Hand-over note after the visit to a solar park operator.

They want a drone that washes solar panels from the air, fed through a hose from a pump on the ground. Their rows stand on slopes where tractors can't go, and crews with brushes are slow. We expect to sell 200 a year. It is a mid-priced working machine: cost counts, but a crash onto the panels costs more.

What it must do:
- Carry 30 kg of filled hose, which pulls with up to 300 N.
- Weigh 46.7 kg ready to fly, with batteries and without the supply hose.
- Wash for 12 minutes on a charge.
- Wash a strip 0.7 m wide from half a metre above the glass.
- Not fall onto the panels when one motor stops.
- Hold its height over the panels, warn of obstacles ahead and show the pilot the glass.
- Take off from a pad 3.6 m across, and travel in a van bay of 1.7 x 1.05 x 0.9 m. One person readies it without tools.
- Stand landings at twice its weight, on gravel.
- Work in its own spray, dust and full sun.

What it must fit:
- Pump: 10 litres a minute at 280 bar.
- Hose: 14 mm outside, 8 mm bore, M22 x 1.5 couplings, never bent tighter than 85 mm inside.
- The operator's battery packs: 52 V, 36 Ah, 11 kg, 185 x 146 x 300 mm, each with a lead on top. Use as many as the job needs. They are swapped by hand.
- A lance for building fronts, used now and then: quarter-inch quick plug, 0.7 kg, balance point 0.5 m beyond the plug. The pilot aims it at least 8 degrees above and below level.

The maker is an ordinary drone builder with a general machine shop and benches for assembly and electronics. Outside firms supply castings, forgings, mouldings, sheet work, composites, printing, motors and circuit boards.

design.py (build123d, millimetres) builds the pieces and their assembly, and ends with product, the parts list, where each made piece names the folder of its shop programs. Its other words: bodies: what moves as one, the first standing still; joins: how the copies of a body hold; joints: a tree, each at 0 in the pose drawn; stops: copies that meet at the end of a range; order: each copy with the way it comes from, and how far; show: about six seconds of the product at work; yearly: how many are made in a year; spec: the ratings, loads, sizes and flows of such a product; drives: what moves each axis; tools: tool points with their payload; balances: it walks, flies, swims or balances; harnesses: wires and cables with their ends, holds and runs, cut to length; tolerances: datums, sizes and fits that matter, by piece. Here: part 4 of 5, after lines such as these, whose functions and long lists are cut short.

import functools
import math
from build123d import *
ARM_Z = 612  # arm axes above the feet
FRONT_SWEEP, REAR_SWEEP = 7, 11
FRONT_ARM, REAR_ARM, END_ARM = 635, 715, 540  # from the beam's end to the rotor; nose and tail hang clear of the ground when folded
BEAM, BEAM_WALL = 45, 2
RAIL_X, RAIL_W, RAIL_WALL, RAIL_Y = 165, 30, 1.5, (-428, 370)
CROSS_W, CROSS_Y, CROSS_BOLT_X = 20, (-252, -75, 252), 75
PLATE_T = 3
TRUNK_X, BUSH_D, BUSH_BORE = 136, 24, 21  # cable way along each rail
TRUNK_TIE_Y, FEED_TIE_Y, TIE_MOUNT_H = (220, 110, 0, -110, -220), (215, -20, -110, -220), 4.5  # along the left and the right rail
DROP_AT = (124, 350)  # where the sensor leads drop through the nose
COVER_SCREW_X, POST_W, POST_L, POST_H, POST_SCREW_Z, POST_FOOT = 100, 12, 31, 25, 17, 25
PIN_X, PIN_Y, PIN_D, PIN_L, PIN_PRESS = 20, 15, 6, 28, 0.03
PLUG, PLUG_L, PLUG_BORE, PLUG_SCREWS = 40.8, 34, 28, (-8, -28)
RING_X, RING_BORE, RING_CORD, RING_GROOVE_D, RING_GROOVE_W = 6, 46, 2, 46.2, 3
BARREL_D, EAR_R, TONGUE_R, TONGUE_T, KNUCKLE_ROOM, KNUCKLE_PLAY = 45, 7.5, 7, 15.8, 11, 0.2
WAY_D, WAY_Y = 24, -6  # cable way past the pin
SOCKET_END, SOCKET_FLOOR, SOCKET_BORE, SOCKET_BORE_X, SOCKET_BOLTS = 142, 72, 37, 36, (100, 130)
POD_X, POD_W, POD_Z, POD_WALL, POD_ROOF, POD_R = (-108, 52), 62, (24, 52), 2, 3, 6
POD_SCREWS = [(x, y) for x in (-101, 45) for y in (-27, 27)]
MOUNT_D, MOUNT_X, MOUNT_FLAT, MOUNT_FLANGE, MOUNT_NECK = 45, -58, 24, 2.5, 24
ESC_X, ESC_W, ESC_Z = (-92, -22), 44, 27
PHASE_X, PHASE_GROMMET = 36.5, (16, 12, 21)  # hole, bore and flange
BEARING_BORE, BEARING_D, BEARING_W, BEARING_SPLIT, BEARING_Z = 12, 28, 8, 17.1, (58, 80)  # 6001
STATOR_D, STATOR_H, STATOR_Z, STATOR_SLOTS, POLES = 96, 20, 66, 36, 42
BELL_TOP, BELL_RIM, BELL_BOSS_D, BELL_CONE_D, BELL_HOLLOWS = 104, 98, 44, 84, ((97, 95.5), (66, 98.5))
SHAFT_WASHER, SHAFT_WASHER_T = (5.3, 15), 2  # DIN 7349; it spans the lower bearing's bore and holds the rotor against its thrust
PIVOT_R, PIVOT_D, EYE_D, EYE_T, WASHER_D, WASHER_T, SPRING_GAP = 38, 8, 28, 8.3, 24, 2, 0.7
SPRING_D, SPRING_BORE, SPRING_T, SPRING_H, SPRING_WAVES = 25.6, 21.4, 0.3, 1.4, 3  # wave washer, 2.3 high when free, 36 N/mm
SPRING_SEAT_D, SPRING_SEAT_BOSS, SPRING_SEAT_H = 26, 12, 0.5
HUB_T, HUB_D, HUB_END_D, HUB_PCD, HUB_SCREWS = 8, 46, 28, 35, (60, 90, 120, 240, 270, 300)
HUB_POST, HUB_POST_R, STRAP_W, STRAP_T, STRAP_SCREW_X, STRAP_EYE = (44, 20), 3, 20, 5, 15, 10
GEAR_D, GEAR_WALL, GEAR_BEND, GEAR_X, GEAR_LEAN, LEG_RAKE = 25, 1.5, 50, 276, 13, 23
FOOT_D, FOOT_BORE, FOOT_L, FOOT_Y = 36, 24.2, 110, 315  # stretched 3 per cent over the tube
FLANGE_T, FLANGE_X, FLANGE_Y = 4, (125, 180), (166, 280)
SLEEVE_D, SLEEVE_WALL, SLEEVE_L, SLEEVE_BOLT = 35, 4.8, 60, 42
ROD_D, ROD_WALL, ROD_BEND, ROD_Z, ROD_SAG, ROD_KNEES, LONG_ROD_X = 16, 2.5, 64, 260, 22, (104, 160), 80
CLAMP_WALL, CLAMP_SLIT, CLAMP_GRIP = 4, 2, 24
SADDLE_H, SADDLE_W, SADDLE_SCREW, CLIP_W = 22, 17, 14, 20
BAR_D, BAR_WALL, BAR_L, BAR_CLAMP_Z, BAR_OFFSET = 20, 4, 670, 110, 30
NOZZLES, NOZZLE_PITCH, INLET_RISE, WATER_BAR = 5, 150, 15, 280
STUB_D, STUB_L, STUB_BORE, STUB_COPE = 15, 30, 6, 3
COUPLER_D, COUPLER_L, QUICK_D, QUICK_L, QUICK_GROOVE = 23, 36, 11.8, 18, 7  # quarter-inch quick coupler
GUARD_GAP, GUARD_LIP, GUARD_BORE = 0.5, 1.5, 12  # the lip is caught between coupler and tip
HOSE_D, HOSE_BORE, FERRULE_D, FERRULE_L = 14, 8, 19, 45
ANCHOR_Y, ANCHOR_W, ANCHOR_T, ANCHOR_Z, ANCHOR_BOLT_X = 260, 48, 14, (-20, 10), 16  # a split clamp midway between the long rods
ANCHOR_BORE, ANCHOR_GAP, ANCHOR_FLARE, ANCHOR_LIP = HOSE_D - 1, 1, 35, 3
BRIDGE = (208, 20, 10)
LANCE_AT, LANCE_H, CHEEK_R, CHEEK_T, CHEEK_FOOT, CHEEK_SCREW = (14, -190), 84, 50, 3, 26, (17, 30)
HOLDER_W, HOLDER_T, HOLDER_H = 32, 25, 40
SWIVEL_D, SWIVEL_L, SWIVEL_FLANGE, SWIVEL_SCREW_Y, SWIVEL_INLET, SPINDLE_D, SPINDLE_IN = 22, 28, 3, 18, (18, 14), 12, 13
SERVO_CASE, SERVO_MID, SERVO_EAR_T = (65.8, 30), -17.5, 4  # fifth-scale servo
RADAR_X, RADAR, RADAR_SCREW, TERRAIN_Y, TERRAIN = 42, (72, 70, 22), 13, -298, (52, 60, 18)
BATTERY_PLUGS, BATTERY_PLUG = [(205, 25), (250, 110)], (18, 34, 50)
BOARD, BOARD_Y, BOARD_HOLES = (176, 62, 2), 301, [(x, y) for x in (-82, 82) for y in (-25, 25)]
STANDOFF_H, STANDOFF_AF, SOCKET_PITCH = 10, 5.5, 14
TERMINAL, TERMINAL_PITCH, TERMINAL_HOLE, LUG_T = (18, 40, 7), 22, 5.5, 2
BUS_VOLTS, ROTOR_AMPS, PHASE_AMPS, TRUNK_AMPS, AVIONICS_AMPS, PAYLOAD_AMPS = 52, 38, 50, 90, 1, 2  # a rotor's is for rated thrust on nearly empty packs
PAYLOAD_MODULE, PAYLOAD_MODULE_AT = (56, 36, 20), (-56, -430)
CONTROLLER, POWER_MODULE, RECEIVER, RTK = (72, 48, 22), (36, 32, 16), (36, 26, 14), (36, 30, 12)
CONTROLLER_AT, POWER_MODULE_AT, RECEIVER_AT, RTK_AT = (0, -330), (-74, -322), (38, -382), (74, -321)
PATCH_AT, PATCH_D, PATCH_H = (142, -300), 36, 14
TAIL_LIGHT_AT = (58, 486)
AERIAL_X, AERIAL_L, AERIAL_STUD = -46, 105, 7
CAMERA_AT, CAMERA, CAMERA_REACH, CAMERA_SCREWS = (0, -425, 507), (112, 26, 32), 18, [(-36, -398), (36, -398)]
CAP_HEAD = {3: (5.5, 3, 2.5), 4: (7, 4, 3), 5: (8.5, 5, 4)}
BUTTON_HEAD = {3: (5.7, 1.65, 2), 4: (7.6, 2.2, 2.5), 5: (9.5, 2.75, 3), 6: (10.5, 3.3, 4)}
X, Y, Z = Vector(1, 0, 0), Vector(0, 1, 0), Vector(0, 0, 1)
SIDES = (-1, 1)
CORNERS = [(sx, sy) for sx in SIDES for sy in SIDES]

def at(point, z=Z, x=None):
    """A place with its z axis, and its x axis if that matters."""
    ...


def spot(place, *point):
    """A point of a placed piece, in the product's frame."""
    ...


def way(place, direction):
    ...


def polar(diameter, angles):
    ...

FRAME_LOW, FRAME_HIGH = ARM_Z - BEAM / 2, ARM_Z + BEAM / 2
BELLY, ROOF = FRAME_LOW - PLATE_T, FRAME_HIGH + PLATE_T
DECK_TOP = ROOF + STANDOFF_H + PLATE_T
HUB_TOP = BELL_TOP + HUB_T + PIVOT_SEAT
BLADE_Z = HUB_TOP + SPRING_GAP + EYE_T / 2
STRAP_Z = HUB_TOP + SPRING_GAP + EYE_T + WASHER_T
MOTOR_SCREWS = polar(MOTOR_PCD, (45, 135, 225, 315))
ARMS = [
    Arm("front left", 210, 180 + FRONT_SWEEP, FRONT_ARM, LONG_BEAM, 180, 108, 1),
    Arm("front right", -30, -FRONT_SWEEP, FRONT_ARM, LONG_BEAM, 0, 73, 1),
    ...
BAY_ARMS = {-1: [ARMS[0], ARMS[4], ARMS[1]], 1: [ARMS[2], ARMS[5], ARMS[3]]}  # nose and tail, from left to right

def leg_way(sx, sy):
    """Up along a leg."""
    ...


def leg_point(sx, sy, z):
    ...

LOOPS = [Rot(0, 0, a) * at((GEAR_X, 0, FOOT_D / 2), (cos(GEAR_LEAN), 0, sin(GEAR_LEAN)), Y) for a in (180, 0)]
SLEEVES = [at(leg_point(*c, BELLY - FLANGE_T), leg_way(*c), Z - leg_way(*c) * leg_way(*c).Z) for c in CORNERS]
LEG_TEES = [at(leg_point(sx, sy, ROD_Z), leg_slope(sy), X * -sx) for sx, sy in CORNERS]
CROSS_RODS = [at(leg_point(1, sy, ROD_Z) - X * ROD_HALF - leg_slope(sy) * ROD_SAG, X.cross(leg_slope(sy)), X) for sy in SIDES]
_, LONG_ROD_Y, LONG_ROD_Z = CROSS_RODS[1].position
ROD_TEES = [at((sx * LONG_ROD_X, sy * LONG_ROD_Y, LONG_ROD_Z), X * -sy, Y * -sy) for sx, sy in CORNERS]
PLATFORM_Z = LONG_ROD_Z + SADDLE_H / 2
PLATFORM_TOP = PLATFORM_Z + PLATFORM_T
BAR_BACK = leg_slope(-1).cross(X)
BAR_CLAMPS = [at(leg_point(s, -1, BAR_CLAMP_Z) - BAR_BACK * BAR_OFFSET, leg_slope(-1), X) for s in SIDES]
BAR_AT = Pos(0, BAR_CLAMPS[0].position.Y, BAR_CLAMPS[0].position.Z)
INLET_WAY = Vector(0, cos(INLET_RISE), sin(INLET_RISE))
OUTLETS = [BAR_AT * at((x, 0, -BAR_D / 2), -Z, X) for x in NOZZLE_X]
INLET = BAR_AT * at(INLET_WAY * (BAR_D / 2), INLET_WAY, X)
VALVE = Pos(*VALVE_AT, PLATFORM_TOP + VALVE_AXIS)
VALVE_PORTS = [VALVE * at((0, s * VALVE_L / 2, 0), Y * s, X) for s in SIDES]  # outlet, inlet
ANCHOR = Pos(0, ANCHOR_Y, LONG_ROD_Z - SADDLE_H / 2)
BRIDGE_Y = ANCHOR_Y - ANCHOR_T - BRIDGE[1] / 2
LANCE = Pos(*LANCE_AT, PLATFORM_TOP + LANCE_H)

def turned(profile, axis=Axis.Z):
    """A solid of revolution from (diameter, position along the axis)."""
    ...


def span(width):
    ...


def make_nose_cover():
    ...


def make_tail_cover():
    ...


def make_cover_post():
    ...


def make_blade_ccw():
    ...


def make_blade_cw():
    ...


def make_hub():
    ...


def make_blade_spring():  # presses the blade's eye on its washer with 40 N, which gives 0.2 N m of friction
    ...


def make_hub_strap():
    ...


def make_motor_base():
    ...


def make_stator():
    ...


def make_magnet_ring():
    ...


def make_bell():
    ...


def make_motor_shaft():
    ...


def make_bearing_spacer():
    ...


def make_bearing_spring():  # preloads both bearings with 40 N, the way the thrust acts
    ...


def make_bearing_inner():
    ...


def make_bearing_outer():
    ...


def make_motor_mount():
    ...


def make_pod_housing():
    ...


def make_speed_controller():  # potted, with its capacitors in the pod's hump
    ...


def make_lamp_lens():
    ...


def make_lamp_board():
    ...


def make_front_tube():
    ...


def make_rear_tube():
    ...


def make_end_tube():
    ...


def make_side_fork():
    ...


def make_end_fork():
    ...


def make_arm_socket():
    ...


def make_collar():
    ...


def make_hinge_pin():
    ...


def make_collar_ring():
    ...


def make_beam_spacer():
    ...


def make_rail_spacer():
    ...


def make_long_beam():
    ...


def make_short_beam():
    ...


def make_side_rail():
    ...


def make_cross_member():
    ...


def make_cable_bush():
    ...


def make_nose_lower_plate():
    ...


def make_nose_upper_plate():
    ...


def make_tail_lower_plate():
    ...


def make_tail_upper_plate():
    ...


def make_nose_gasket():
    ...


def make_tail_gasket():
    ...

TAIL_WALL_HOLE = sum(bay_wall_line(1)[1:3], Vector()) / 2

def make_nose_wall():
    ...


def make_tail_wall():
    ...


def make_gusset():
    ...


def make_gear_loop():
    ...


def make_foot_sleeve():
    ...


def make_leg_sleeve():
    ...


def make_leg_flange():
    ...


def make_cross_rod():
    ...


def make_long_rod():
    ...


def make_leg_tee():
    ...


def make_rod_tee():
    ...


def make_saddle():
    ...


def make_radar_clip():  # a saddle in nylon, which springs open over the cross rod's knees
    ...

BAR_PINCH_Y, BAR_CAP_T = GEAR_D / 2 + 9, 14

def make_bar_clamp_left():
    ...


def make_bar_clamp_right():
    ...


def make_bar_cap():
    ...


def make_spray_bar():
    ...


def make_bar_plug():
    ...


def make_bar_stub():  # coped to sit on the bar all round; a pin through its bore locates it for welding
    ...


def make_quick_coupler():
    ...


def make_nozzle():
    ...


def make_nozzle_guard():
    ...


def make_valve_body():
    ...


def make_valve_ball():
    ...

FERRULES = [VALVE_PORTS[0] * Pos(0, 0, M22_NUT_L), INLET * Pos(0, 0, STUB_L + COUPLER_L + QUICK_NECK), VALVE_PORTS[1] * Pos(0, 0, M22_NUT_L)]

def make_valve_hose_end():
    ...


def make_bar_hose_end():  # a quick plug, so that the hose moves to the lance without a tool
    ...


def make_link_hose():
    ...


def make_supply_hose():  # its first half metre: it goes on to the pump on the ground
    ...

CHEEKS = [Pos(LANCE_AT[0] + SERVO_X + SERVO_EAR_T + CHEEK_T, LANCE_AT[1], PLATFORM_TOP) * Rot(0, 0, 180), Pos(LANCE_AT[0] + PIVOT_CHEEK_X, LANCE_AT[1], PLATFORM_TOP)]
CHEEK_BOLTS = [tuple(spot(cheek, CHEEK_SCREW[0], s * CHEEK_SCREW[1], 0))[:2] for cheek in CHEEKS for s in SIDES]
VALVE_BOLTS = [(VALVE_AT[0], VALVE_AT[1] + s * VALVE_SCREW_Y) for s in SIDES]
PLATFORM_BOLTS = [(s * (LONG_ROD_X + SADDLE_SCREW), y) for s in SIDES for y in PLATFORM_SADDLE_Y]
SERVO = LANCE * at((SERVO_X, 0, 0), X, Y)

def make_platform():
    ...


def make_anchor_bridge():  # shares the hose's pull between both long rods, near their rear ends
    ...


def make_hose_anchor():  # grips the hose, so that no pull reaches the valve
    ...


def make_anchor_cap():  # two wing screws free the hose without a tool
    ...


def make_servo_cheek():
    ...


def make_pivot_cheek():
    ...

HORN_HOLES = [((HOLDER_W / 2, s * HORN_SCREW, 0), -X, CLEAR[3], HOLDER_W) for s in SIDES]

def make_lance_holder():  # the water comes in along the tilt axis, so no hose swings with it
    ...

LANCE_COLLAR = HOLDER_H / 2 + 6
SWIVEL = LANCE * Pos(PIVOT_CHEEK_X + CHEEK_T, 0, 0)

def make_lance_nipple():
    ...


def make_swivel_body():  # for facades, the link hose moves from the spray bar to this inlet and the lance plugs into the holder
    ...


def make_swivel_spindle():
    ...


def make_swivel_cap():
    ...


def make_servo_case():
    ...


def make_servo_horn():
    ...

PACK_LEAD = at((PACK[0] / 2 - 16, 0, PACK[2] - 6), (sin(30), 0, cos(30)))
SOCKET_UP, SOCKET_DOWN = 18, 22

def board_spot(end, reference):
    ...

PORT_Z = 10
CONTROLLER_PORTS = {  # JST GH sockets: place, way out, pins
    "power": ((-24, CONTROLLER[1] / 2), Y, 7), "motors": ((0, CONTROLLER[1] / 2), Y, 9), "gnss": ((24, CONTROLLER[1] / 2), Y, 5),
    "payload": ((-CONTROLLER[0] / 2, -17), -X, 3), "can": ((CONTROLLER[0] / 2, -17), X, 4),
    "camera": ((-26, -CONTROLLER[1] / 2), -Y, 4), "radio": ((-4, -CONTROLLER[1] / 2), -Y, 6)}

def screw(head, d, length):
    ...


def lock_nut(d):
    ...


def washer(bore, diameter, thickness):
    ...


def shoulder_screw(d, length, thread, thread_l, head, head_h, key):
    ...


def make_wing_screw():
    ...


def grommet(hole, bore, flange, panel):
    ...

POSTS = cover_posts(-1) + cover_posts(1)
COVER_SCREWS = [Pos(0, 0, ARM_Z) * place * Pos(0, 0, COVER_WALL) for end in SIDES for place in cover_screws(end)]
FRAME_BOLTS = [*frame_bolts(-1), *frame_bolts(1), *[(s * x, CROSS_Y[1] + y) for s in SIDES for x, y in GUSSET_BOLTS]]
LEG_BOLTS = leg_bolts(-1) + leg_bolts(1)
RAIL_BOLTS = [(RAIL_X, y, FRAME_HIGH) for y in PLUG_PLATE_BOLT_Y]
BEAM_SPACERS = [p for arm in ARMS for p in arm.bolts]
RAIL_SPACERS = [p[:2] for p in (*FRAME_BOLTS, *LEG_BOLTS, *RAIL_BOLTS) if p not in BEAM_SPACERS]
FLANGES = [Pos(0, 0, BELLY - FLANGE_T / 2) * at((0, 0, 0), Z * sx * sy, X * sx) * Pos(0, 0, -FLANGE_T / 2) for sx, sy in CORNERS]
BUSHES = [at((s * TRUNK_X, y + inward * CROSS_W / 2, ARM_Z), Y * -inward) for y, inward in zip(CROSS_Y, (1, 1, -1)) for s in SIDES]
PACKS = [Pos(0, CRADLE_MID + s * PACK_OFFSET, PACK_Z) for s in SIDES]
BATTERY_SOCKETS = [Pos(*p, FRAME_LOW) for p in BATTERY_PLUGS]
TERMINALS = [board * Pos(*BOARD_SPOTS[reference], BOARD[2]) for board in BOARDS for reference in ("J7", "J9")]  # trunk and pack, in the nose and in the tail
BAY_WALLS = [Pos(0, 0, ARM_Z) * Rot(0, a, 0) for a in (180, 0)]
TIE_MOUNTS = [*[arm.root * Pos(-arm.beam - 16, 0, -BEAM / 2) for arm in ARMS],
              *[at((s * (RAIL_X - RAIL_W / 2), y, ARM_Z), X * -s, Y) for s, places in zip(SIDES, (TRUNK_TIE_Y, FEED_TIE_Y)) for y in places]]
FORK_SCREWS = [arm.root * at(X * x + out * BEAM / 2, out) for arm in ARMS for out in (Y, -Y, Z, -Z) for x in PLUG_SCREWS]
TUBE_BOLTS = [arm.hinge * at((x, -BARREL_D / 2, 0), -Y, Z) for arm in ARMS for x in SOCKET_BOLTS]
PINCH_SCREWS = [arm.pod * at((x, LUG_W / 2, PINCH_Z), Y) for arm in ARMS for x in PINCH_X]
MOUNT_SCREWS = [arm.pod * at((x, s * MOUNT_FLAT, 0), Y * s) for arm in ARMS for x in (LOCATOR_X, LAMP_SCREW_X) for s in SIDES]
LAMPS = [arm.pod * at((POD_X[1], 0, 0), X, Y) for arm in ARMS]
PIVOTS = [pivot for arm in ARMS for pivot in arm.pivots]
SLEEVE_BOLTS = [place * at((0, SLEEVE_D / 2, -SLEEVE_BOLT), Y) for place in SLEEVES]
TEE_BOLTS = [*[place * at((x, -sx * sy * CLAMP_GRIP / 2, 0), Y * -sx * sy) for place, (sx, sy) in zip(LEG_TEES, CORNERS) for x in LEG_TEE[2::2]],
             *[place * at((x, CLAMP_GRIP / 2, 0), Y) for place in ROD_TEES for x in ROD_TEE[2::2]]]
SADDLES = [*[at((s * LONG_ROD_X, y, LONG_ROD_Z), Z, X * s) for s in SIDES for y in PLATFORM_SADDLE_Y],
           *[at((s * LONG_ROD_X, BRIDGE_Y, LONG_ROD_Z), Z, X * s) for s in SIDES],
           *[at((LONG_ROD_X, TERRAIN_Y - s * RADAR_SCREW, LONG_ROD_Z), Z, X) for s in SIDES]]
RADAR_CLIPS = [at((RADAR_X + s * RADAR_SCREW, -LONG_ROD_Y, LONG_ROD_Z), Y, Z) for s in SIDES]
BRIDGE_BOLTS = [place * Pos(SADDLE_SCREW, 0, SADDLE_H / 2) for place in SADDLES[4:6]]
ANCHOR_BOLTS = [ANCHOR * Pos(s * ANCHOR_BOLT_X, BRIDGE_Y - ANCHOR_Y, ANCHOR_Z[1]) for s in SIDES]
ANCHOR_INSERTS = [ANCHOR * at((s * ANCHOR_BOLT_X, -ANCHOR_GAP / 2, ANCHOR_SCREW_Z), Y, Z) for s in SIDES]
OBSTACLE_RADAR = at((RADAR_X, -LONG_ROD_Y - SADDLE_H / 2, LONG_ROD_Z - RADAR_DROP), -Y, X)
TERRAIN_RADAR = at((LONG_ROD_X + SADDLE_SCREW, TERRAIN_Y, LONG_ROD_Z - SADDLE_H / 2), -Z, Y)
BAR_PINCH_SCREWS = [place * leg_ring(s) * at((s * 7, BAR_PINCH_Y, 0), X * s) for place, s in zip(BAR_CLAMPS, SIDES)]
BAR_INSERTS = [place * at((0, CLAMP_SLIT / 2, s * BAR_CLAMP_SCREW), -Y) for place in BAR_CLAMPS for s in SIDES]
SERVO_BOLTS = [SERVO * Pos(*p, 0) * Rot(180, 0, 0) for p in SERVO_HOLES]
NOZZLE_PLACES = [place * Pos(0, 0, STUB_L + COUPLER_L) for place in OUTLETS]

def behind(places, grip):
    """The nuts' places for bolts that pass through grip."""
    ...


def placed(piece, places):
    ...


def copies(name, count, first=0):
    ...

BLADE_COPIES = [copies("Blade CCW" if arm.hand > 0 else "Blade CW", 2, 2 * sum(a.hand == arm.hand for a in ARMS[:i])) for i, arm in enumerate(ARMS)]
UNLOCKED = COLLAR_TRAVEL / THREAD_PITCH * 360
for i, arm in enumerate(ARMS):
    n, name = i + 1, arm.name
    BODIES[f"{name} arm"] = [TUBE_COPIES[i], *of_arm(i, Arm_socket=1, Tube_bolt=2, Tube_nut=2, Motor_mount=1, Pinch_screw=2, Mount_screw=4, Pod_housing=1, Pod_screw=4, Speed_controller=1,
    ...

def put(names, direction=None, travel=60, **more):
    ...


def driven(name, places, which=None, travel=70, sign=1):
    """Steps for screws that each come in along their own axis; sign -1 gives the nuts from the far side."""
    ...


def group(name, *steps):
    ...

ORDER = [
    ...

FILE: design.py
    put("@spray bar", -BAR_BACK, 80), put(copies("Bar cap", 2), -BAR_BACK), *driven("Clamp screw", BAR_INSERTS + BAR_PINCH_SCREWS, travel=40), *driven("Clamp nut", BAR_PINCH_SCREWS, travel=14, sign=-1),
    put(copies("Quick coupler", NOZZLES), -Z, 20), put("Quick coupler-7", INLET_WAY, 20),  # the pipe threads are sealed with anaerobic sealant
    *[step for n in range(1, NOZZLES + 1) for step in (group(f"nozzle {n}", put(f"Nozzle-{n}"), put(f"Nozzle guard-{n}", Z, 35)), put(f"@nozzle {n}", -Z, 25))],
    put("Valve hose end-1", -Y), put("Valve hose end-2", Y), put("Bar hose end-1", INLET_WAY),
    put("Link hose-1", in_place="threaded"), put("Supply hose-1", in_place="threaded"),  # the hoses come with their ends crimped on
    put("Anchor cap-1", Y), put(copies("Wing screw", 2), Y, 40),
    put(["Camera yoke-1", "Camera head-1", "Camera bezel-1", *copies("Camera lamp", 2)], -Y), put(copies("Camera screw", 2), Y),
    put("Payload module-1", Z), put("Deck-1", Z), put(copies("Board screw", 4, 8), Z), put(copies("RTK antenna", 2), Z), put(["Power module-1", "Receiver-1", "RTK module-1"], Z), put("Flight controller-1", Z),
    put(copies("Hub", 6), Z), put(copies("Hub screw", 36), Z), put(copies("Blade spring", 12), Z), put(sum(BLADE_COPIES, []), Z), put(copies("Blade washer", 12), Z),  # blades are paired by their moment
    put(copies("Hub strap", 6), Z), put(copies("Blade bolt", 12), Z), put(copies("Strap screw", 12), Z),
    put(["Nose gasket-1", "Tail gasket-1"], Z), put("Nose cover-1", Z, 130), put("Tail cover-1", Z, 130), *driven("Cover screw", COVER_SCREWS, travel=20),
    put(copies("Battery", 2), Z, 340), put(copies("Battery plug", 2), Z),
]


def every(joint, value):
    return {f"{arm.name} {joint}": value(arm) for arm in ARMS}


SHOW = [
    {"move": {**every("spin", lambda arm: 360 * arm.hand), "valve": 90}, "light": True, "seconds": 1},
    {"move": {**every("spin", lambda arm: 1440 * arm.hand), "valve": 0, "camera tilt": -70}, "seconds": 1.5, "steady": True},
    {"move": {**every("spin", lambda arm: 2880 * arm.hand), "camera tilt": -30, "lance tilt": 100}, "seconds": 2, "steady": True},
    {"move": {**every("spin", lambda arm: 3240 * arm.hand + arm.stow + 180 * (arm in ARMS[:2])), "camera tilt": 0, "lance tilt": 0, "valve": 90}, "seconds": 1},
    {"move": {**every("lock", lambda arm: UNLOCKED), **every("blade 1", lambda arm: 90), **every("blade 2", lambda arm: -90)}, "seconds": 0.7},
    {"move": {f"{arm.name} fold": arm.fold for arm in ARMS[2:]}, "seconds": 0.9},
    {"move": {f"{arm.name} spin": 3240 * arm.hand + arm.stow - 180 * side for arm, side in zip(ARMS[2:4], SIDES)}, "seconds": 0.6},
    {"move": {f"{arm.name} fold": 90 + FRONT_SWEEP for arm in ARMS[:2]}, "seconds": 0.8},
]

# Wiring
#   VBAT  52 V, 231 A: each pack > its anti-spark plug, which is the isolator > the board at its end (117 A); the trunk joins the two boards and evens out the packs (90 A)
#   VAUX  52 V, 1 A: fuse F1 on the nose board > power module
#   VPAY  52 V, 2 A: fuse F2 on the nose board > payload module
#   +12V  2 A: power module > flight controller > camera, radars and receiver; each speed controller feeds its own lamp
#   +12VP 4 A, 10 A when both stall: payload module > valve and lance servo; the flight controller sends only their pulses
#   +5V   0.5 A: flight controller > RTK module and tail light
#   Rotor motors: a speed controller in each pod, by the arm's feed (38 A at rated thrust, with its throttle pair) and three phase leads (50 A)
#   Each pack has its own fuse; the arm feeds have none, so that no fuse can stop a rotor in flight
#   Valve and lance servo: payload lead.  Camera and its tilt: camera lead.  Radars: CAN bus.  RTK antennas and aerials: coax
#   The stop switch is on the hand controller: it cuts all six throttles and shuts the valve


def throttle(arm):
    return f"PWM{ARMS.index(arm) + 1}"


def on_board(end, reference, **more):
    return {"board": "Tail board-1" if end > 0 else "Nose board-1", "ref": reference, **more}


def terminal(copy, place, point, out, by="lead", row=None, **more):
    """A harness end on a placed unit, given in the unit's own coordinates."""
    return {"on": copy, "by": by, "at": spot(place, *point), "out": way(place, out), **({"row": way(place, row)} if row else {}), **more}


def port(name, **more):
    point, out, pins = CONTROLLER_PORTS[name]
    return terminal("Flight controller-1", Pos(*CONTROLLER_AT, DECK_TOP), (*point, PORT_Z), out, f"JST GH {pins}", out.cross(Z), keyed="labelled", **more)


def mount_tie(k, bundle, along):
    return {"tie": f"Tie mount-{k + 1}", "at": spot(TIE_MOUNTS[k], 0, 0, TIE_MOUNT_H + 0.3 + bundle / 2), "along": along}


def leg_ties(side, bundle):
    """Down the inner side of a front leg."""
    up = leg_way(side, -1)
    inward = (X - up * up.X).normalized() * -side
    return {name: {"tie": f"Gear loop-{1 + (side > 0)}", "at": leg_point(side, -1, z) + inward * ((GEAR_D + bundle) / 2 + 0.3), "along": -up} for name, z in (("upper", 450), ("lower", 330))}


COLOURS = {"GND": "black", "VBAT": "red", "VAUX": "red", "VPAY": "red", "+12V": "red", "+12VP": "red", "+5V": "orange", "U": "blue", "V": "yellow", "W": "orange"}


def wires(nets, size, amps, ends="ab", first=1):
    """Pin to pin; signals carry next to nothing."""
    return [[net, f"{ends[0]}.{first + k}", f"{ends[1]}.{k + 1}", f"{size} {COLOURS.get(net, 'white')}", amps if net in COLOURS else 0.01] for k, net in enumerate(nets)]


def cable(nets, area, d, amps, ends="ab", first=1, kind="cable", pins=None):
    """The same in one jacket; pins are the far end's, where its order differs."""
    spare = iter(("white", "blue", "green", "yellow", "brown", "grey", "violet"))
    cores = [[net, str(first + k), str(pins[k] if pins else k + 1), COLOURS.get(net) or next(spare), amps if net in COLOURS else 0.01] for k, net in enumerate(nets)]
    return [{"kind": f"{len(nets)}x{area} {kind}", "d": d, "from": ends[0], "to": ends[1], "cores": cores}]


def harness(name, after, ends, runs, holds=None, cover=None, **conductors):
    """The ends are called a to d; the cover goes on the first run."""
    runs = [{"via": runs[0], "cover": cover} if cover else runs[0], *runs[1:]]
    return {"name": name, "after": after, "ends": dict(zip("abcd", ends)), "holds": holds or {}, "runs": runs, **conductors}


FEED_LENGTHS = {FRONT_ARM: (990, 115, 145), REAR_ARM: (1020, 57, 85), END_ARM: (840, 44, 95)}  # to the tie, with slack for the fold; on to each plug
BUS, PACK_AMPS = ["GND", "VBAT"], 3 * ROTOR_AMPS + AVIONICS_AMPS + PAYLOAD_AMPS
TAIL_LIGHT_NETS = ["LED", "+5V", "GND"]
TRUNK_NETS = [*map(throttle, BAY_ARMS[1]), *TAIL_LIGHT_NETS]
MOTOR_PORT_NETS = [*map(throttle, ARMS), *TAIL_LIGHT_NETS]
COAX = [{"kind": "coax", "d": 1.4, "from": "a", "to": "b"}]
CAN = cable(["+12V", "CANH", "CANL", "GND"], 0.14, 4, 0.35, kind="screened cable", pins=(1, 2, 4, 3))  # M8 plug to CiA 303-1: ground on 3, CANL on 4


def arm_harnesses(i):
    arm, n = ARMS[i], i + 1
    end = -1 if arm in BAY_ARMS[-1] else 1
    k, name, controller = BAY_ARMS[end].index(arm), arm.name.capitalize(), f"Speed controller-{n}"
    pod = lambda *points: [spot(arm.pod, *p) for p in points]
    tube = [spot(arm.hinge, *p) for p in ((SOCKET_END + 10, 0, 10), (SOCKET_FLOOR + 10, 0, 10), (SOCKET_BORE_X, WAY_Y, 0), (0, WAY_Y, 0), (-PLUG_L, 0, 0))]
    header_x, header_y = board_spot(end, f"J{k + 4}")
    through, power, signal = FEED_LENGTHS[arm.length]
    return [
        harness(f"{name} feed", f"@drive {n}",
                [terminal(controller, arm.pod, (ESC_X[1], 0, ESC_Z + 4), X, row=Y), on_board(end, f"J{k + 1}", fitted_in_place=True, keyed="numbered"), on_board(end, f"J{k + 4}", keyed="numbered")],
                [["a", through, *pod((20, 0, 28), (30, 0, 12), (18, 0, -5), (-30, 0, -8)), *tube, spot(arm.root, 20 - arm.beam, 0, -12), "tie"],
                 ["tie", power, "b"], ["tie", signal, (header_x, end * (BOARD_Y + 12) + header_y, ARM_Z + 12), "c"]],
                {"tie": mount_tie(i, 11.5, way(arm.root, -X))}, "braid",
                wires=wires(BUS, "AWG10 silicone", ROTOR_AMPS), cables=cable([throttle(arm), "GND"], 0.08, 2.2, 0.01, "ac", 3, "robot cable")),
        harness(f"{name} phases", controller,
                [terminal(f"Stator-{n}", arm.pod, (PHASE_X, 0, STATOR_Z - 4), -Z, row=Y), terminal(controller, arm.pod, (ESC_X[1], 0, ESC_Z + 14), X, "solder", Y)],
                [["a", 82, *pod((PHASE_X, 0, POD_Z[1] - 5), (PHASE_X - 14, 0, ESC_Z + 9)), "b"]], wires=wires("UVW", "AWG10 silicone", PHASE_AMPS)),
        harness(f"{name} lamp", f"@drive {n}",
                [terminal(controller, arm.pod, (ESC_X[1], 16, ESC_Z + 6), X, row=Y), {"board": f"Lamp board-{n}", "ref": "J1", "out": way(arm.pod, -X)}],
                [["a", 140, *pod((25, 16, 34), (33, 7, 22), (36, 9, 0), (43, 3, -10), (46, -4, 0)), "b"]], cables=cable(["+12V", "GND"], 0.08, 2.2, 0.05)),
    ]


def lugs(end, side):
    """Ring lugs on a board's left (trunk) or right (pack) terminal."""
    k = 2 * (end > 0) + (side > 0)
    posts = {str(pin): spot(TERMINALS[k], 0, y, TERMINAL[2]) for pin, y in enumerate(span(TERMINAL_PITCH), 1)}
    return terminal(f"Power terminal-{k + 1}", TERMINALS[k], (0, 0, TERMINAL[2]), X * side, "ring M6", Z, pins=posts)


def rail_ties(side, which, bundle, along):
    """Ties on a rail's mounts, and the straight run through them."""
    first, places = len(ARMS) + len(TRUNK_TIE_Y) * (side > 0), FEED_TIE_Y if side > 0 else TRUNK_TIE_Y
    run = [item for k in which for item in (places[k - 1] - places[k] + 1, f"tie {k + 1}")][1:]
    return {f"tie {k + 1}": mount_tie(first + k, bundle, along) for k in which}, run


def trunk():
    ties, along_rail = rail_ties(-1, range(len(TRUNK_TIE_Y)), 15, -Y)
    forks = {name: {"at": (-TRUNK_X, end * (CROSS_Y[2] + 18), ARM_Z), "along": -Y} for name, end in (("tail", 1), ("nose", -1))}
    to_header = lambda end: [(-112, end * 283, ARM_Z + 13), (-70, end * 279, ARM_Z + 15)]
    return harness("Trunk", "@tail floor", [lugs(1, -1), lugs(-1, -1), *[on_board(end, "J8", fitted_in_place=True) for end in (1, -1)]],
                   [["tail", 51, *along_rail, 51, "nose"], ["tail", 61, "a"], ["nose", 61, "b"], ["tail", 105, *to_header(1), "c"], ["nose", 105, *to_header(-1), "d"]], {**ties, **forks}, "braid",
                   wires=wires(BUS, "AWG6 silicone", TRUNK_AMPS), cables=cable(TRUNK_NETS, 0.08, 3.8, 0.2, "cd"))


def battery_harnesses(k):
    n, end, socket = k + 1, SIDES[k], BATTERY_SOCKETS[k]
    arch = [(120, 15, 748), (160, 20, 762), (198, 24, 725)] if k == 0 else [(120, 158, 718), (190, 132, 705), (238, 114, 686)]  # the rear lead stays under the folded blades
    loop = [(200, 35, 525), (165, 75, 505), (136, 85, 560), (136, 35, 608)] if k == 0 else [(240, 112, 525), (195, 118, 503), (142, 126, 545), (136, 165, 604)]
    ties, along_rail = rail_ties(1, [0] if k else [1, 2, 3], 18, Y * end)
    return [
        harness(f"Battery feed {n}", "Socket screw-4", [terminal(f"Battery socket-{n}", socket, (0, 0, -SOCKET_DOWN), -Z, "solder", Y, pitch=SOCKET_PITCH), lugs(end, 1)],
                [["a", (310, 305)[k], *loop, *along_rail], [along_rail[-1], (117, 125)[k], (TRUNK_X, end * CROSS_Y[2], ARM_Z), (124, end * 292, ARM_Z), "b"]], ties, "braid", wires=wires(BUS, "AWG4 silicone", PACK_AMPS)),
        harness(f"Battery lead {n}", f"Battery plug-{n}",
                [terminal(f"Battery-{n}", PACKS[k] * PACK_LEAD, (0, 0, 18), Z),
                 terminal(f"Battery socket-{n}", socket, (0, 0, SOCKET_UP + BATTERY_PLUG[2]), Z, "heavy-duty 2", Y, drawn=f"Battery plug-{n}", amps=180, mm2=25)],  # an anti-spark plug
                [["a", (240, 212)[k], *arch, "b"]], cover="braid", wires=wires(BUS, "AWG4 silicone", PACK_AMPS)),
    ]


def drop(side, dx=0, dy=0):
    """Down through both grommets of the nose."""
    return [(side * DROP_AT[0] + dx, dy - DROP_AT[1], z) for z in (ROOF + 2, BELLY - 5)]

def side_harnesses(side):
    k = side > 0
    arm, patch = ARMS[k], Pos(side * PATCH_AT[0], PATCH_AT[1], ROOF)
    across = [60, (100, -306, DECK_TOP + 14), (114, -296, DECK_TOP - 4)] if k else [105, (58, -268, DECK_TOP + 10), "tape", 140, (-80, -280, ROOF + 8), (-105, -292, ROOF + 4)]
    return [
        harness(f"Aerial {k + 1}", "Receiver-1",
                [terminal("Receiver-1", Pos(*RECEIVER_AT, DECK_TOP), (side * 12, -8, RECEIVER[2]), Z, "U.FL", exit=X * side), terminal(f"Aerial-{k + 1}", arm.root, (AERIAL_X, 0, AERIAL_STUD - BEAM / 2), Z)],
                [["a", (485, 425)[k], (side * 100, -372, DECK_TOP + 12), drop(side, 0, -6)[0], (side * 110, -375, ARM_Z + 8), (side * 80, -425, ARM_Z + 10),
                  spot(arm.root, -arm.beam, 0, 10), spot(arm.root, AERIAL_X - 20, 0, 8), "b"]],
                cables=COAX),
        harness(f"RTK antenna {k + 1}", "RTK module-1",
                [terminal("RTK module-1", Pos(*RTK_AT, DECK_TOP), (side * 10, 9, RTK[2]), Z, "U.FL", exit=X if k else Y, keyed="labelled"), terminal(f"RTK antenna-{k + 1}", patch, (-side * PATCH_D / 2, 0, 4), X * -side)],
                [["a", *across, "b"]], {} if k else {"tape": {"by": "tape", "on": "Nose upper plate-1", "at": (0, -260, ROOF + 0.8), "along": -X}}, cables=COAX),
    ]


POWER_MODULE_PLACE, PAYLOAD_MODULE_PLACE = Pos(*POWER_MODULE_AT, DECK_TOP), Pos(*PAYLOAD_MODULE_AT, ROOF)
HARNESSES = [
    *[h for i in range(6) for h in arm_harnesses(i)],
    trunk(), *battery_harnesses(0), *battery_harnesses(1), *side_harnesses(-1), *side_harnesses(1),
    harness("Tail light", "Tail wall-2", [terminal("Tail light-1", Pos(*TAIL_LIGHT_AT, FRAME_LOW), (0, -8, 8), -Y, row=X), on_board(1, "J11", fitted_in_place=True)],
            [["a", 129, *[TAIL_WALL_HOLE + Vector(0, y, ARM_Z) for y in (8, -8)], "tape", 75, (22, 338, ARM_Z + 12), "b"]],
            {"tape": {"by": "tape", "on": "Tail lower plate-1", "at": (26, 372, FRAME_LOW + 1.6), "along": -Y}},
            cables=cable(TAIL_LIGHT_NETS, 0.08, 3, 0.2)),
    harness("Throttles", "Flight controller-1", [port("motors"), on_board(-1, "J12", after="@tail floor")], [["a", 65, (0, -283, DECK_TOP), "b"]], cables=cable(MOTOR_PORT_NETS, 0.08, 4.3, 0.2)),
    harness("Avionics feed", "Power module-1", [terminal("Power module-1", POWER_MODULE_PLACE, (-6, POWER_MODULE[1] / 2, 5), Y, row=X), on_board(-1, "J13", after="@tail floor")],
            [["a", 82, (-68, -284, DECK_TOP), (-38, -280, ROOF), "b"]], wires=wires(["GND", "VAUX"], "AWG20 silicone", AVIONICS_AMPS)),
    harness("Controller supply", "Flight controller-1", [port("power"), terminal("Power module-1", POWER_MODULE_PLACE, (10, POWER_MODULE[1] / 2, 12), Y, row=X)],
            [["a", 80, (-44, -274, DECK_TOP + 14), "b"]], cables=cable(["+12V"] * 3 + ["VSENSE"] + ["GND"] * 3, 0.14, 4.7, 0.7)),
    harness("RTK data", "Flight controller-1", [port("gnss"), terminal("RTK module-1", Pos(*RTK_AT, DECK_TOP), (-10, RTK[1] / 2, 4), Y, row=X)],
            [["a", 76, (44, -277, DECK_TOP + 4), "b"]], cables=cable(["+5V", "TX1", "RX1", "PPS", "GND"], 0.08, 3.5, 0.2)),
    harness("Radio data", "Flight controller-1", [port("radio"), terminal("Receiver-1", Pos(*RECEIVER_AT, DECK_TOP), (-RECEIVER[0] / 2, 4, 7), -X, row=Y)],
            [["a", 36, "b"]], cables=cable(["+12V", "SBUS", "TX2", "RX2", "VIDEO2", "GND"], 0.08, 3.8, 0.2)),
    harness("Camera lead", "Flight controller-1", [port("camera"), terminal("Camera yoke-1", Pos(*CAMERA_AT), (-22, 0, 40), -X, row=Z)],
            [["a", 330, (-50, -370, DECK_TOP + 8), (-108, -356, DECK_TOP + 8), *drop(-1, 5, 0), (-100, -390, BELLY - 35), "b"]], cables=cable(["+12V", "TILT", "VIDEO", "GND"], 0.08, 3.3, 0.7)),
    harness("Payload feed", "Payload module-1", [terminal("Payload module-1", PAYLOAD_MODULE_PLACE, (16, PAYLOAD_MODULE[1] / 2, 5), Y, row=X), on_board(-1, "J10", keyed="red housing")],
            [["a", 125, (-30, -385, ROOF + 2), (16, -345, FRAME_HIGH), "b"]], wires=wires(["GND", "VPAY"], "AWG20 silicone", PAYLOAD_AMPS)),
    harness("Payload signals", "Flight controller-1", [port("payload"), terminal("Payload module-1", PAYLOAD_MODULE_PLACE, (-12, PAYLOAD_MODULE[1] / 2, 16), Y, row=X)],
            [["a", 90, (-64, -360, DECK_TOP + 4), "b"]], cables=cable(["VALVE", "LANCE", "GND"], 0.08, 3, 0.01)),
    harness("Payload lead", "Flight controller-1",
            [terminal("Payload module-1", PAYLOAD_MODULE_PLACE, (-PAYLOAD_MODULE[0] / 2, 0, PORT_Z), -X, "JST VH 6", Y, fitted_in_place=True),
             terminal("Valve body-1", VALVE, (-24, -15, 40), -X, row=Z), terminal("Servo case-1", SERVO, (SERVO_MID - SERVO_CASE[0] / 2, 0, -22), -X, row=Y)],
            [["a", 360, (-116, -415, ROOF + 16), (-124, -372, ROOF + 28), *drop(-1, -2, 0), (-140, -280, 510), "upper", 135, "lower", 260, (-165, -335, 285), (-97, -285, 280), "rod"],
             ["rod", 135, (-101, -150, 290), "b"], ["rod", 115, (-85, -160, 272), "ferrule", 125, (-55, -268, 315), "c"]],
            {**leg_ties(-1, 10), "rod": {"tie": "Long rod-1", "at": (-LONG_ROD_X - ROD_D / 2 - 5.3, -195, LONG_ROD_Z), "along": Y},
             "ferrule": {"tie": "Valve hose end-1", "at": spot(FERRULES[0], 0, 0, FERRULE_L / 2) - X * (FERRULE_D / 2 + 3.2), "along": -Y}},
            cables=cable(["+12VP", "VALVE", "GND"], 0.34, 4.3, 1.5) + cable(["+12VP", "LANCE", "GND"], 0.75, 5.7, 2.5, "ac", 4)),
    harness("Radar bus", "Flight controller-1", [port("can"), terminal("Terrain radar-1", TERRAIN_RADAR, (0, TERRAIN[1] / 2, 10), Y, "M8 4")],
            [["a", 345, (95, -348, DECK_TOP + 16), *drop(1, 2, 2), (140, -280, 510), "upper", 135, "lower", 145, (194, -320, 250), "b"]], leg_ties(1, 4), cables=CAN),
    harness("Radar link", "Radar screw-4", [terminal("Terrain radar-1", TERRAIN_RADAR, (0, -TERRAIN[1] / 2, 10), -Y), terminal("Obstacle radar-1", OBSTACLE_RADAR, (-16, -22, 1), -Z, "M8 4")],
            [["a", 66, "b"]], cables=CAN),
]

if __name__ == "__main__":
    nut_m4, nut_m5 = lock_nut(4), lock_nut(5)
    assembly = Compound(children=[
        Pos(0, 0, BELLY) * make_nose_lower_plate(),  # Nose lower plate-1
        Pos(0, 0, BELLY) * make_tail_lower_plate(),  # Tail lower plate-1
        Pos(0, 0, FRAME_HIGH) * make_nose_upper_plate(),  # Nose upper plate-1
        Pos(0, 0, FRAME_HIGH) * make_tail_upper_plate(),  # Tail upper plate-1
        *placed(make_side_rail(), [Pos(s * RAIL_X, 0, ARM_Z) for s in SIDES]),  # Side rail
        *placed(make_cross_member(), [Pos(0, y, ARM_Z) * Rot(0, 0, 180 * (y > 0)) for y in CROSS_Y]),  # Cross member
        *placed(make_cable_bush(), BUSHES),  # Cable bush
        *placed(make_gusset(), [Pos(0, CROSS_Y[1], z) * Rot(0, 0, a) for z in (FRAME_HIGH, BELLY) for a in (180, 0)]),  # Gusset
        *placed(make_long_beam(), [arm.root for arm in ARMS[:2]]),  # Long beam
        *placed(make_short_beam(), [arm.root for arm in ARMS[2:]]),  # Short beam
        *placed(make_nose_wall(), BAY_WALLS),  # Nose wall
        *placed(make_tail_wall(), BAY_WALLS),  # Tail wall
        *placed(make_beam_spacer(), [Pos(*p, FRAME_LOW + BEAM_WALL) for p in BEAM_SPACERS]),  # Beam spacer
        *placed(make_rail_spacer(), [Pos(*p, FRAME_LOW + RAIL_WALL) for p in RAIL_SPACERS]),  # Rail spacer
        *placed(screw(BUTTON_HEAD, 5, 60), [Pos(*p, ROOF) for p in FRAME_BOLTS]),  # Frame bolt
        *placed(nut_m5, [at((*p, BELLY), -Z) for p in FRAME_BOLTS]),  # Frame nut
        *placed(screw(BUTTON_HEAD, 5, 55), [Pos(*p) for p in RAIL_BOLTS]),  # Rail bolt
        *placed(nut_m5, behind([Pos(*p) for p in RAIL_BOLTS], BEAM + PLATE_T)),  # Rail nut
        Pos(0, 0, ARM_Z) * make_nose_cover(),  # Nose cover-1
        Pos(0, 0, ARM_Z) * make_tail_cover(),  # Tail cover-1
        Pos(0, 0, ROOF) * make_nose_gasket(),  # Nose gasket-1
        Pos(0, 0, ROOF) * make_tail_gasket(),  # Tail gasket-1
        *placed(make_cover_post(), POSTS),  # Cover post
        *placed(screw(BUTTON_HEAD, 4, 12), [place * at((-POST_FOOT, 0, -PLATE_T), -Z) for place in POSTS]),  # Post screw
        *placed(screw(BUTTON_HEAD, 4, 10), COVER_SCREWS),  # Cover screw

        *placed(make_side_fork(), [arm.hinge for arm in ARMS[:4]]),  # Side fork
        *placed(make_end_fork(), [arm.hinge for arm in ARMS[4:]]),  # End fork
        *placed(screw(BUTTON_HEAD, 5, 8), FORK_SCREWS),  # Fork screw
        *placed(make_collar_ring(), [arm.hinge * at(X * RING_X, X) for arm in ARMS]),  # Collar ring
        *placed(make_hinge_pin(), [arm.hinge * Pos(PIN_X, PIN_Y, -PIN_L / 2) for arm in ARMS]),  # Hinge pin
        *placed(make_arm_socket(), [arm.hinge for arm in ARMS]),  # Arm socket
        *placed(make_collar(), [arm.hinge for arm in ARMS]),  # Collar
        *placed(make_front_tube(), [arm.root for arm in ARMS[:2]]),  # Front tube
        *placed(make_rear_tube(), [arm.root for arm in ARMS[2:4]]),  # Rear tube
        *placed(make_end_tube(), [arm.root for arm in ARMS[4:]]),  # End tube
        *placed(screw(BUTTON_HEAD, 5, 55), TUBE_BOLTS),  # Tube bolt
        *placed(nut_m5, behind(TUBE_BOLTS, BARREL_D)),  # Tube nut

        *placed(make_motor_mount(), [arm.pod for arm in ARMS]),  # Motor mount
        *placed(screw(CAP_HEAD, 4, 16), PINCH_SCREWS),  # Pinch screw
        *placed(screw(BUTTON_HEAD, 4, 6), MOUNT_SCREWS),  # Mount screw
        *placed(make_pod_housing(), [arm.pod for arm in ARMS]),  # Pod housing
        *placed(screw(CAP_HEAD, 3, 8), [arm.pod * at((*p, POD_Z[0] - MOUNT_FLANGE), -Z) for arm in ARMS for p in POD_SCREWS]),  # Pod screw
        *placed(grommet(*PHASE_GROMMET, POD_ROOF), [arm.pod * Pos(PHASE_X, 0, POD_Z[1] - POD_ROOF) for arm in ARMS]),  # Phase grommet
        *placed(make_speed_controller(), [arm.pod for arm in ARMS]),  # Speed controller
        *placed(make_lamp_lens(), LAMPS),  # Lamp lens
        *placed(make_lamp_board(), [place * Pos(0, 0, 2.4) for place in LAMPS]),  # Lamp board
        *placed(make_motor_base(), [arm.pod * Pos(0, 0, POD_Z[1]) for arm in ARMS]),  # Motor base
        *placed(screw(BUTTON_HEAD, 4, 12), [arm.pod * at((*p, POD_Z[1] - POD_ROOF), -Z) for arm in ARMS for p in MOTOR_SCREWS]),  # Motor screw
        *placed(make_stator(), [arm.pod for arm in ARMS]),  # Stator
        *placed(make_bearing_outer(), [arm.pod * Pos(0, 0, z) for arm in ARMS for z in BEARING_Z]),  # Bearing outer ring
        *placed(make_bearing_inner(), [arm.pod * Pos(0, 0, z) for arm in ARMS for z in BEARING_Z]),  # Bearing inner ring
        *placed(make_bearing_spacer(), [arm.rotor * Pos(0, 0, BEARING_Z[0] + BEARING_W) for arm in ARMS]),  # Bearing spacer
        *placed(make_bearing_spring(), [arm.pod * Pos(0, 0, BEARING_Z[1] - SPRING_H) for arm in ARMS]),  # Bearing spring
        *placed(make_magnet_ring(), [arm.rotor for arm in ARMS]),  # Magnet ring
        *placed(make_bell(), [arm.rotor for arm in ARMS]),  # Bell
        *placed(make_motor_shaft(), [arm.rotor for arm in ARMS]),  # Motor shaft
        *placed(washer(*SHAFT_WASHER, SHAFT_WASHER_T), [arm.rotor * Pos(0, 0, BEARING_Z[0] - SHAFT_WASHER_T) for arm in ARMS]),  # Shaft washer
        *placed(screw(BUTTON_HEAD, 5, 10), [arm.rotor * at((0, 0, BEARING_Z[0] - SHAFT_WASHER_T), -Z) for arm in ARMS]),  # Shaft screw
        *placed(make_hub(), [arm.rotor * Pos(0, 0, BELL_TOP) for arm in ARMS]),  # Hub
        *placed(screw(CAP_HEAD, 4, 16), [arm.rotor * Pos(*p, BELL_TOP + HUB_T) for arm in ARMS for p in polar(HUB_PCD, HUB_SCREWS)]),  # Hub screw
        *placed(make_blade_ccw(), [pivot * Pos(0, 0, BLADE_Z) for arm in ARMS if arm.hand > 0 for pivot in arm.pivots]),  # Blade CCW
        *placed(make_blade_cw(), [pivot * Pos(0, 0, BLADE_Z) for arm in ARMS if arm.hand < 0 for pivot in arm.pivots]),  # Blade CW
        *placed(washer(8.4, WASHER_D, WASHER_T), [pivot * Pos(0, 0, STRAP_Z - WASHER_T) for pivot in PIVOTS]),  # Blade washer
        *placed(make_blade_spring(), [pivot * Pos(0, 0, HUB_TOP - SPRING_SEAT_H) for pivot in PIVOTS]),  # Blade spring
        *placed(make_hub_strap(), [arm.rotor * Pos(0, 0, STRAP_Z) for arm in ARMS]),  # Hub strap
        *placed(screw(BUTTON_HEAD, 4, 12), [arm.rotor * Pos(s * STRAP_SCREW_X, 0, STRAP_Z + STRAP_T) for arm in ARMS for s in SIDES]),  # Strap screw
        *placed(shoulder_screw(PIVOT_D, 20, 6, 11, 13, 5.5, 4), [pivot * Pos(0, 0, BELL_TOP + HUB_T) for pivot in PIVOTS]),  # Blade bolt

        *placed(make_gear_loop(), LOOPS),  # Gear loop
        *placed(make_foot_sleeve(), [at((sx * GEAR_X, sy * FOOT_Y - FOOT_L / 2, FOOT_D / 2), Y) for sx, sy in CORNERS]),  # Foot sleeve
        *placed(make_leg_sleeve(), SLEEVES),  # Leg sleeve
        *placed(make_leg_flange(), FLANGES),  # Leg flange
        *placed(screw(CAP_HEAD, 5, 65), [Pos(*p, ROOF) for p in LEG_BOLTS]),  # Leg bolt
        *placed(nut_m5, [at((*p, BELLY - FLANGE_T), -Z) for p in LEG_BOLTS]),  # Leg nut
        *placed(screw(BUTTON_HEAD, 5, 45), SLEEVE_BOLTS),  # Sleeve bolt
        *placed(nut_m5, behind(SLEEVE_BOLTS, SLEEVE_D)),  # Sleeve nut
        *placed(make_leg_tee(), LEG_TEES),  # Leg tee
        *placed(make_cross_rod(), CROSS_RODS),  # Cross rod
        *placed(make_rod_tee(), ROD_TEES),  # Rod tee
        *placed(make_long_rod(), [Pos(s * LONG_ROD_X, 0, LONG_ROD_Z) for s in SIDES]),  # Long rod
        *placed(screw(CAP_HEAD, 4, 30), TEE_BOLTS),  # Tee bolt
        *placed(nut_m4, behind(TEE_BOLTS, CLAMP_GRIP)),  # Tee nut
        *placed(make_saddle(), SADDLES),  # Saddle
        *placed(make_radar_clip(), RADAR_CLIPS),  # Radar clip
        Pos(0, 0, PLATFORM_Z) * make_platform(),  # Platform-1
        *placed(screw(CAP_HEAD, 4, 35), [Pos(*p, PLATFORM_TOP) for p in PLATFORM_BOLTS]),  # Platform bolt
        *placed(nut_m4, [at((*p, PLATFORM_Z - SADDLE_H), -Z) for p in PLATFORM_BOLTS]),  # Platform nut

        BAR_AT * make_spray_bar(),  # Spray bar-1
        *placed(make_bar_plug(), [BAR_AT * at(X * s * BAR_L / 2, X * -s) for s in SIDES]),  # Bar plug
        *placed(make_bar_stub(), [*OUTLETS, INLET]),  # Bar stub
        *placed(make_quick_coupler(), [*[place * Pos(0, 0, STUB_L) for place in OUTLETS], LANCE * Pos(0, 0, LANCE_COLLAR),
                                       INLET * Pos(0, 0, STUB_L), SWIVEL * Pos(SWIVEL_INLET[0], 0, SWIVEL_INLET[1])]),  # Quick coupler
        *placed(make_nozzle(), NOZZLE_PLACES),  # Nozzle
        *placed(make_nozzle_guard(), [place * Pos(0, 0, GUARD_GAP) for place in NOZZLE_PLACES]),  # Nozzle guard
        BAR_CLAMPS[0] * make_bar_clamp_left(),  # Bar clamp left-1
        BAR_CLAMPS[1] * make_bar_clamp_right(),  # Bar clamp right-1
        *placed(make_bar_cap(), BAR_CLAMPS),  # Bar cap
        *placed(turned([(4, -6), (5, -6), (5, 0), (4, 0)]), BAR_INSERTS),  # Clamp insert
        *placed(screw(CAP_HEAD, 4, 20), [*[place * Pos(0, 0, BAR_CAP_T + CLAMP_SLIT / 2) for place in BAR_INSERTS], *BAR_PINCH_SCREWS]),  # Clamp screw
        *placed(nut_m4, behind(BAR_PINCH_SCREWS, 14)),  # Clamp nut
        VALVE * make_valve_body(),  # Valve body-1
        VALVE * make_valve_ball(),  # Valve ball-1
        *placed(screw(BUTTON_HEAD, 4, 12), [at((*p, PLATFORM_Z), -Z) for p in VALVE_BOLTS]),  # Valve screw
        *placed(make_valve_hose_end(), VALVE_PORTS),  # Valve hose end
        INLET * Pos(0, 0, STUB_L + COUPLER_L) * make_bar_hose_end(),  # Bar hose end-1
        make_link_hose(),  # Link hose-1
        make_supply_hose(),  # Supply hose-1
        Pos(0, BRIDGE_Y, ANCHOR.position.Z) * make_anchor_bridge(),  # Anchor bridge-1
        *placed(screw(CAP_HEAD, 4, 40), BRIDGE_BOLTS),  # Bridge bolt
        *placed(nut_m4, behind(BRIDGE_BOLTS, SADDLE_H + BRIDGE[2])),  # Bridge nut
        ANCHOR * make_hose_anchor(),  # Hose anchor-1
        ANCHOR * make_anchor_cap(),  # Anchor cap-1
        *placed(turned([(5, -8), (6, -8), (6, 0), (5, 0)]), ANCHOR_INSERTS),  # Anchor insert
        *placed(make_wing_screw(), [place * Pos(0, 0, ANCHOR_T + ANCHOR_GAP / 2) for place in ANCHOR_INSERTS]),  # Wing screw
        *placed(screw(CAP_HEAD, 5, 30), ANCHOR_BOLTS),  # Anchor bolt
        *placed(nut_m5, behind(ANCHOR_BOLTS, ANCHOR_Z[1] + BRIDGE[2])),  # Anchor nut

        CHEEKS[0] * make_servo_cheek(),  # Servo cheek-1
        CHEEKS[1] * make_pivot_cheek(),  # Pivot cheek-1
        *placed(screw(BUTTON_HEAD, 4, 16), [Pos(*p, PLATFORM_TOP + CHEEK_T) for p in CHEEK_BOLTS]),  # Cheek bolt
        *placed(nut_m4, [at((*p, PLATFORM_Z), -Z) for p in CHEEK_BOLTS]),  # Cheek nut
        SERVO * make_servo_case(),  # Servo case-1
        SERVO * make_servo_horn(),  # Servo horn-1
        *placed(screw(BUTTON_HEAD, 4, 14), SERVO_BOLTS),  # Servo bolt
        *placed(nut_m4, behind(SERVO_BOLTS, SERVO_EAR_T + CHEEK_T)),  # Servo nut
        LANCE * make_lance_holder(),  # Lance holder-1
        LANCE * Pos(0, 0, HOLDER_H / 2) * make_lance_nipple(),  # Lance nipple-1
        *placed(screw(CAP_HEAD, 3, 35), [LANCE * at(mouth, X) for mouth, *_ in HORN_HOLES]),  # Horn screw
        SWIVEL * make_swivel_body(),  # Swivel body-1
        SWIVEL * make_swivel_spindle(),  # Swivel spindle-1
        SWIVEL * Pos(SWIVEL_INLET[0], 0, SWIVEL_INLET[1] + COUPLER_L) * make_swivel_cap(),  # Swivel cap-1
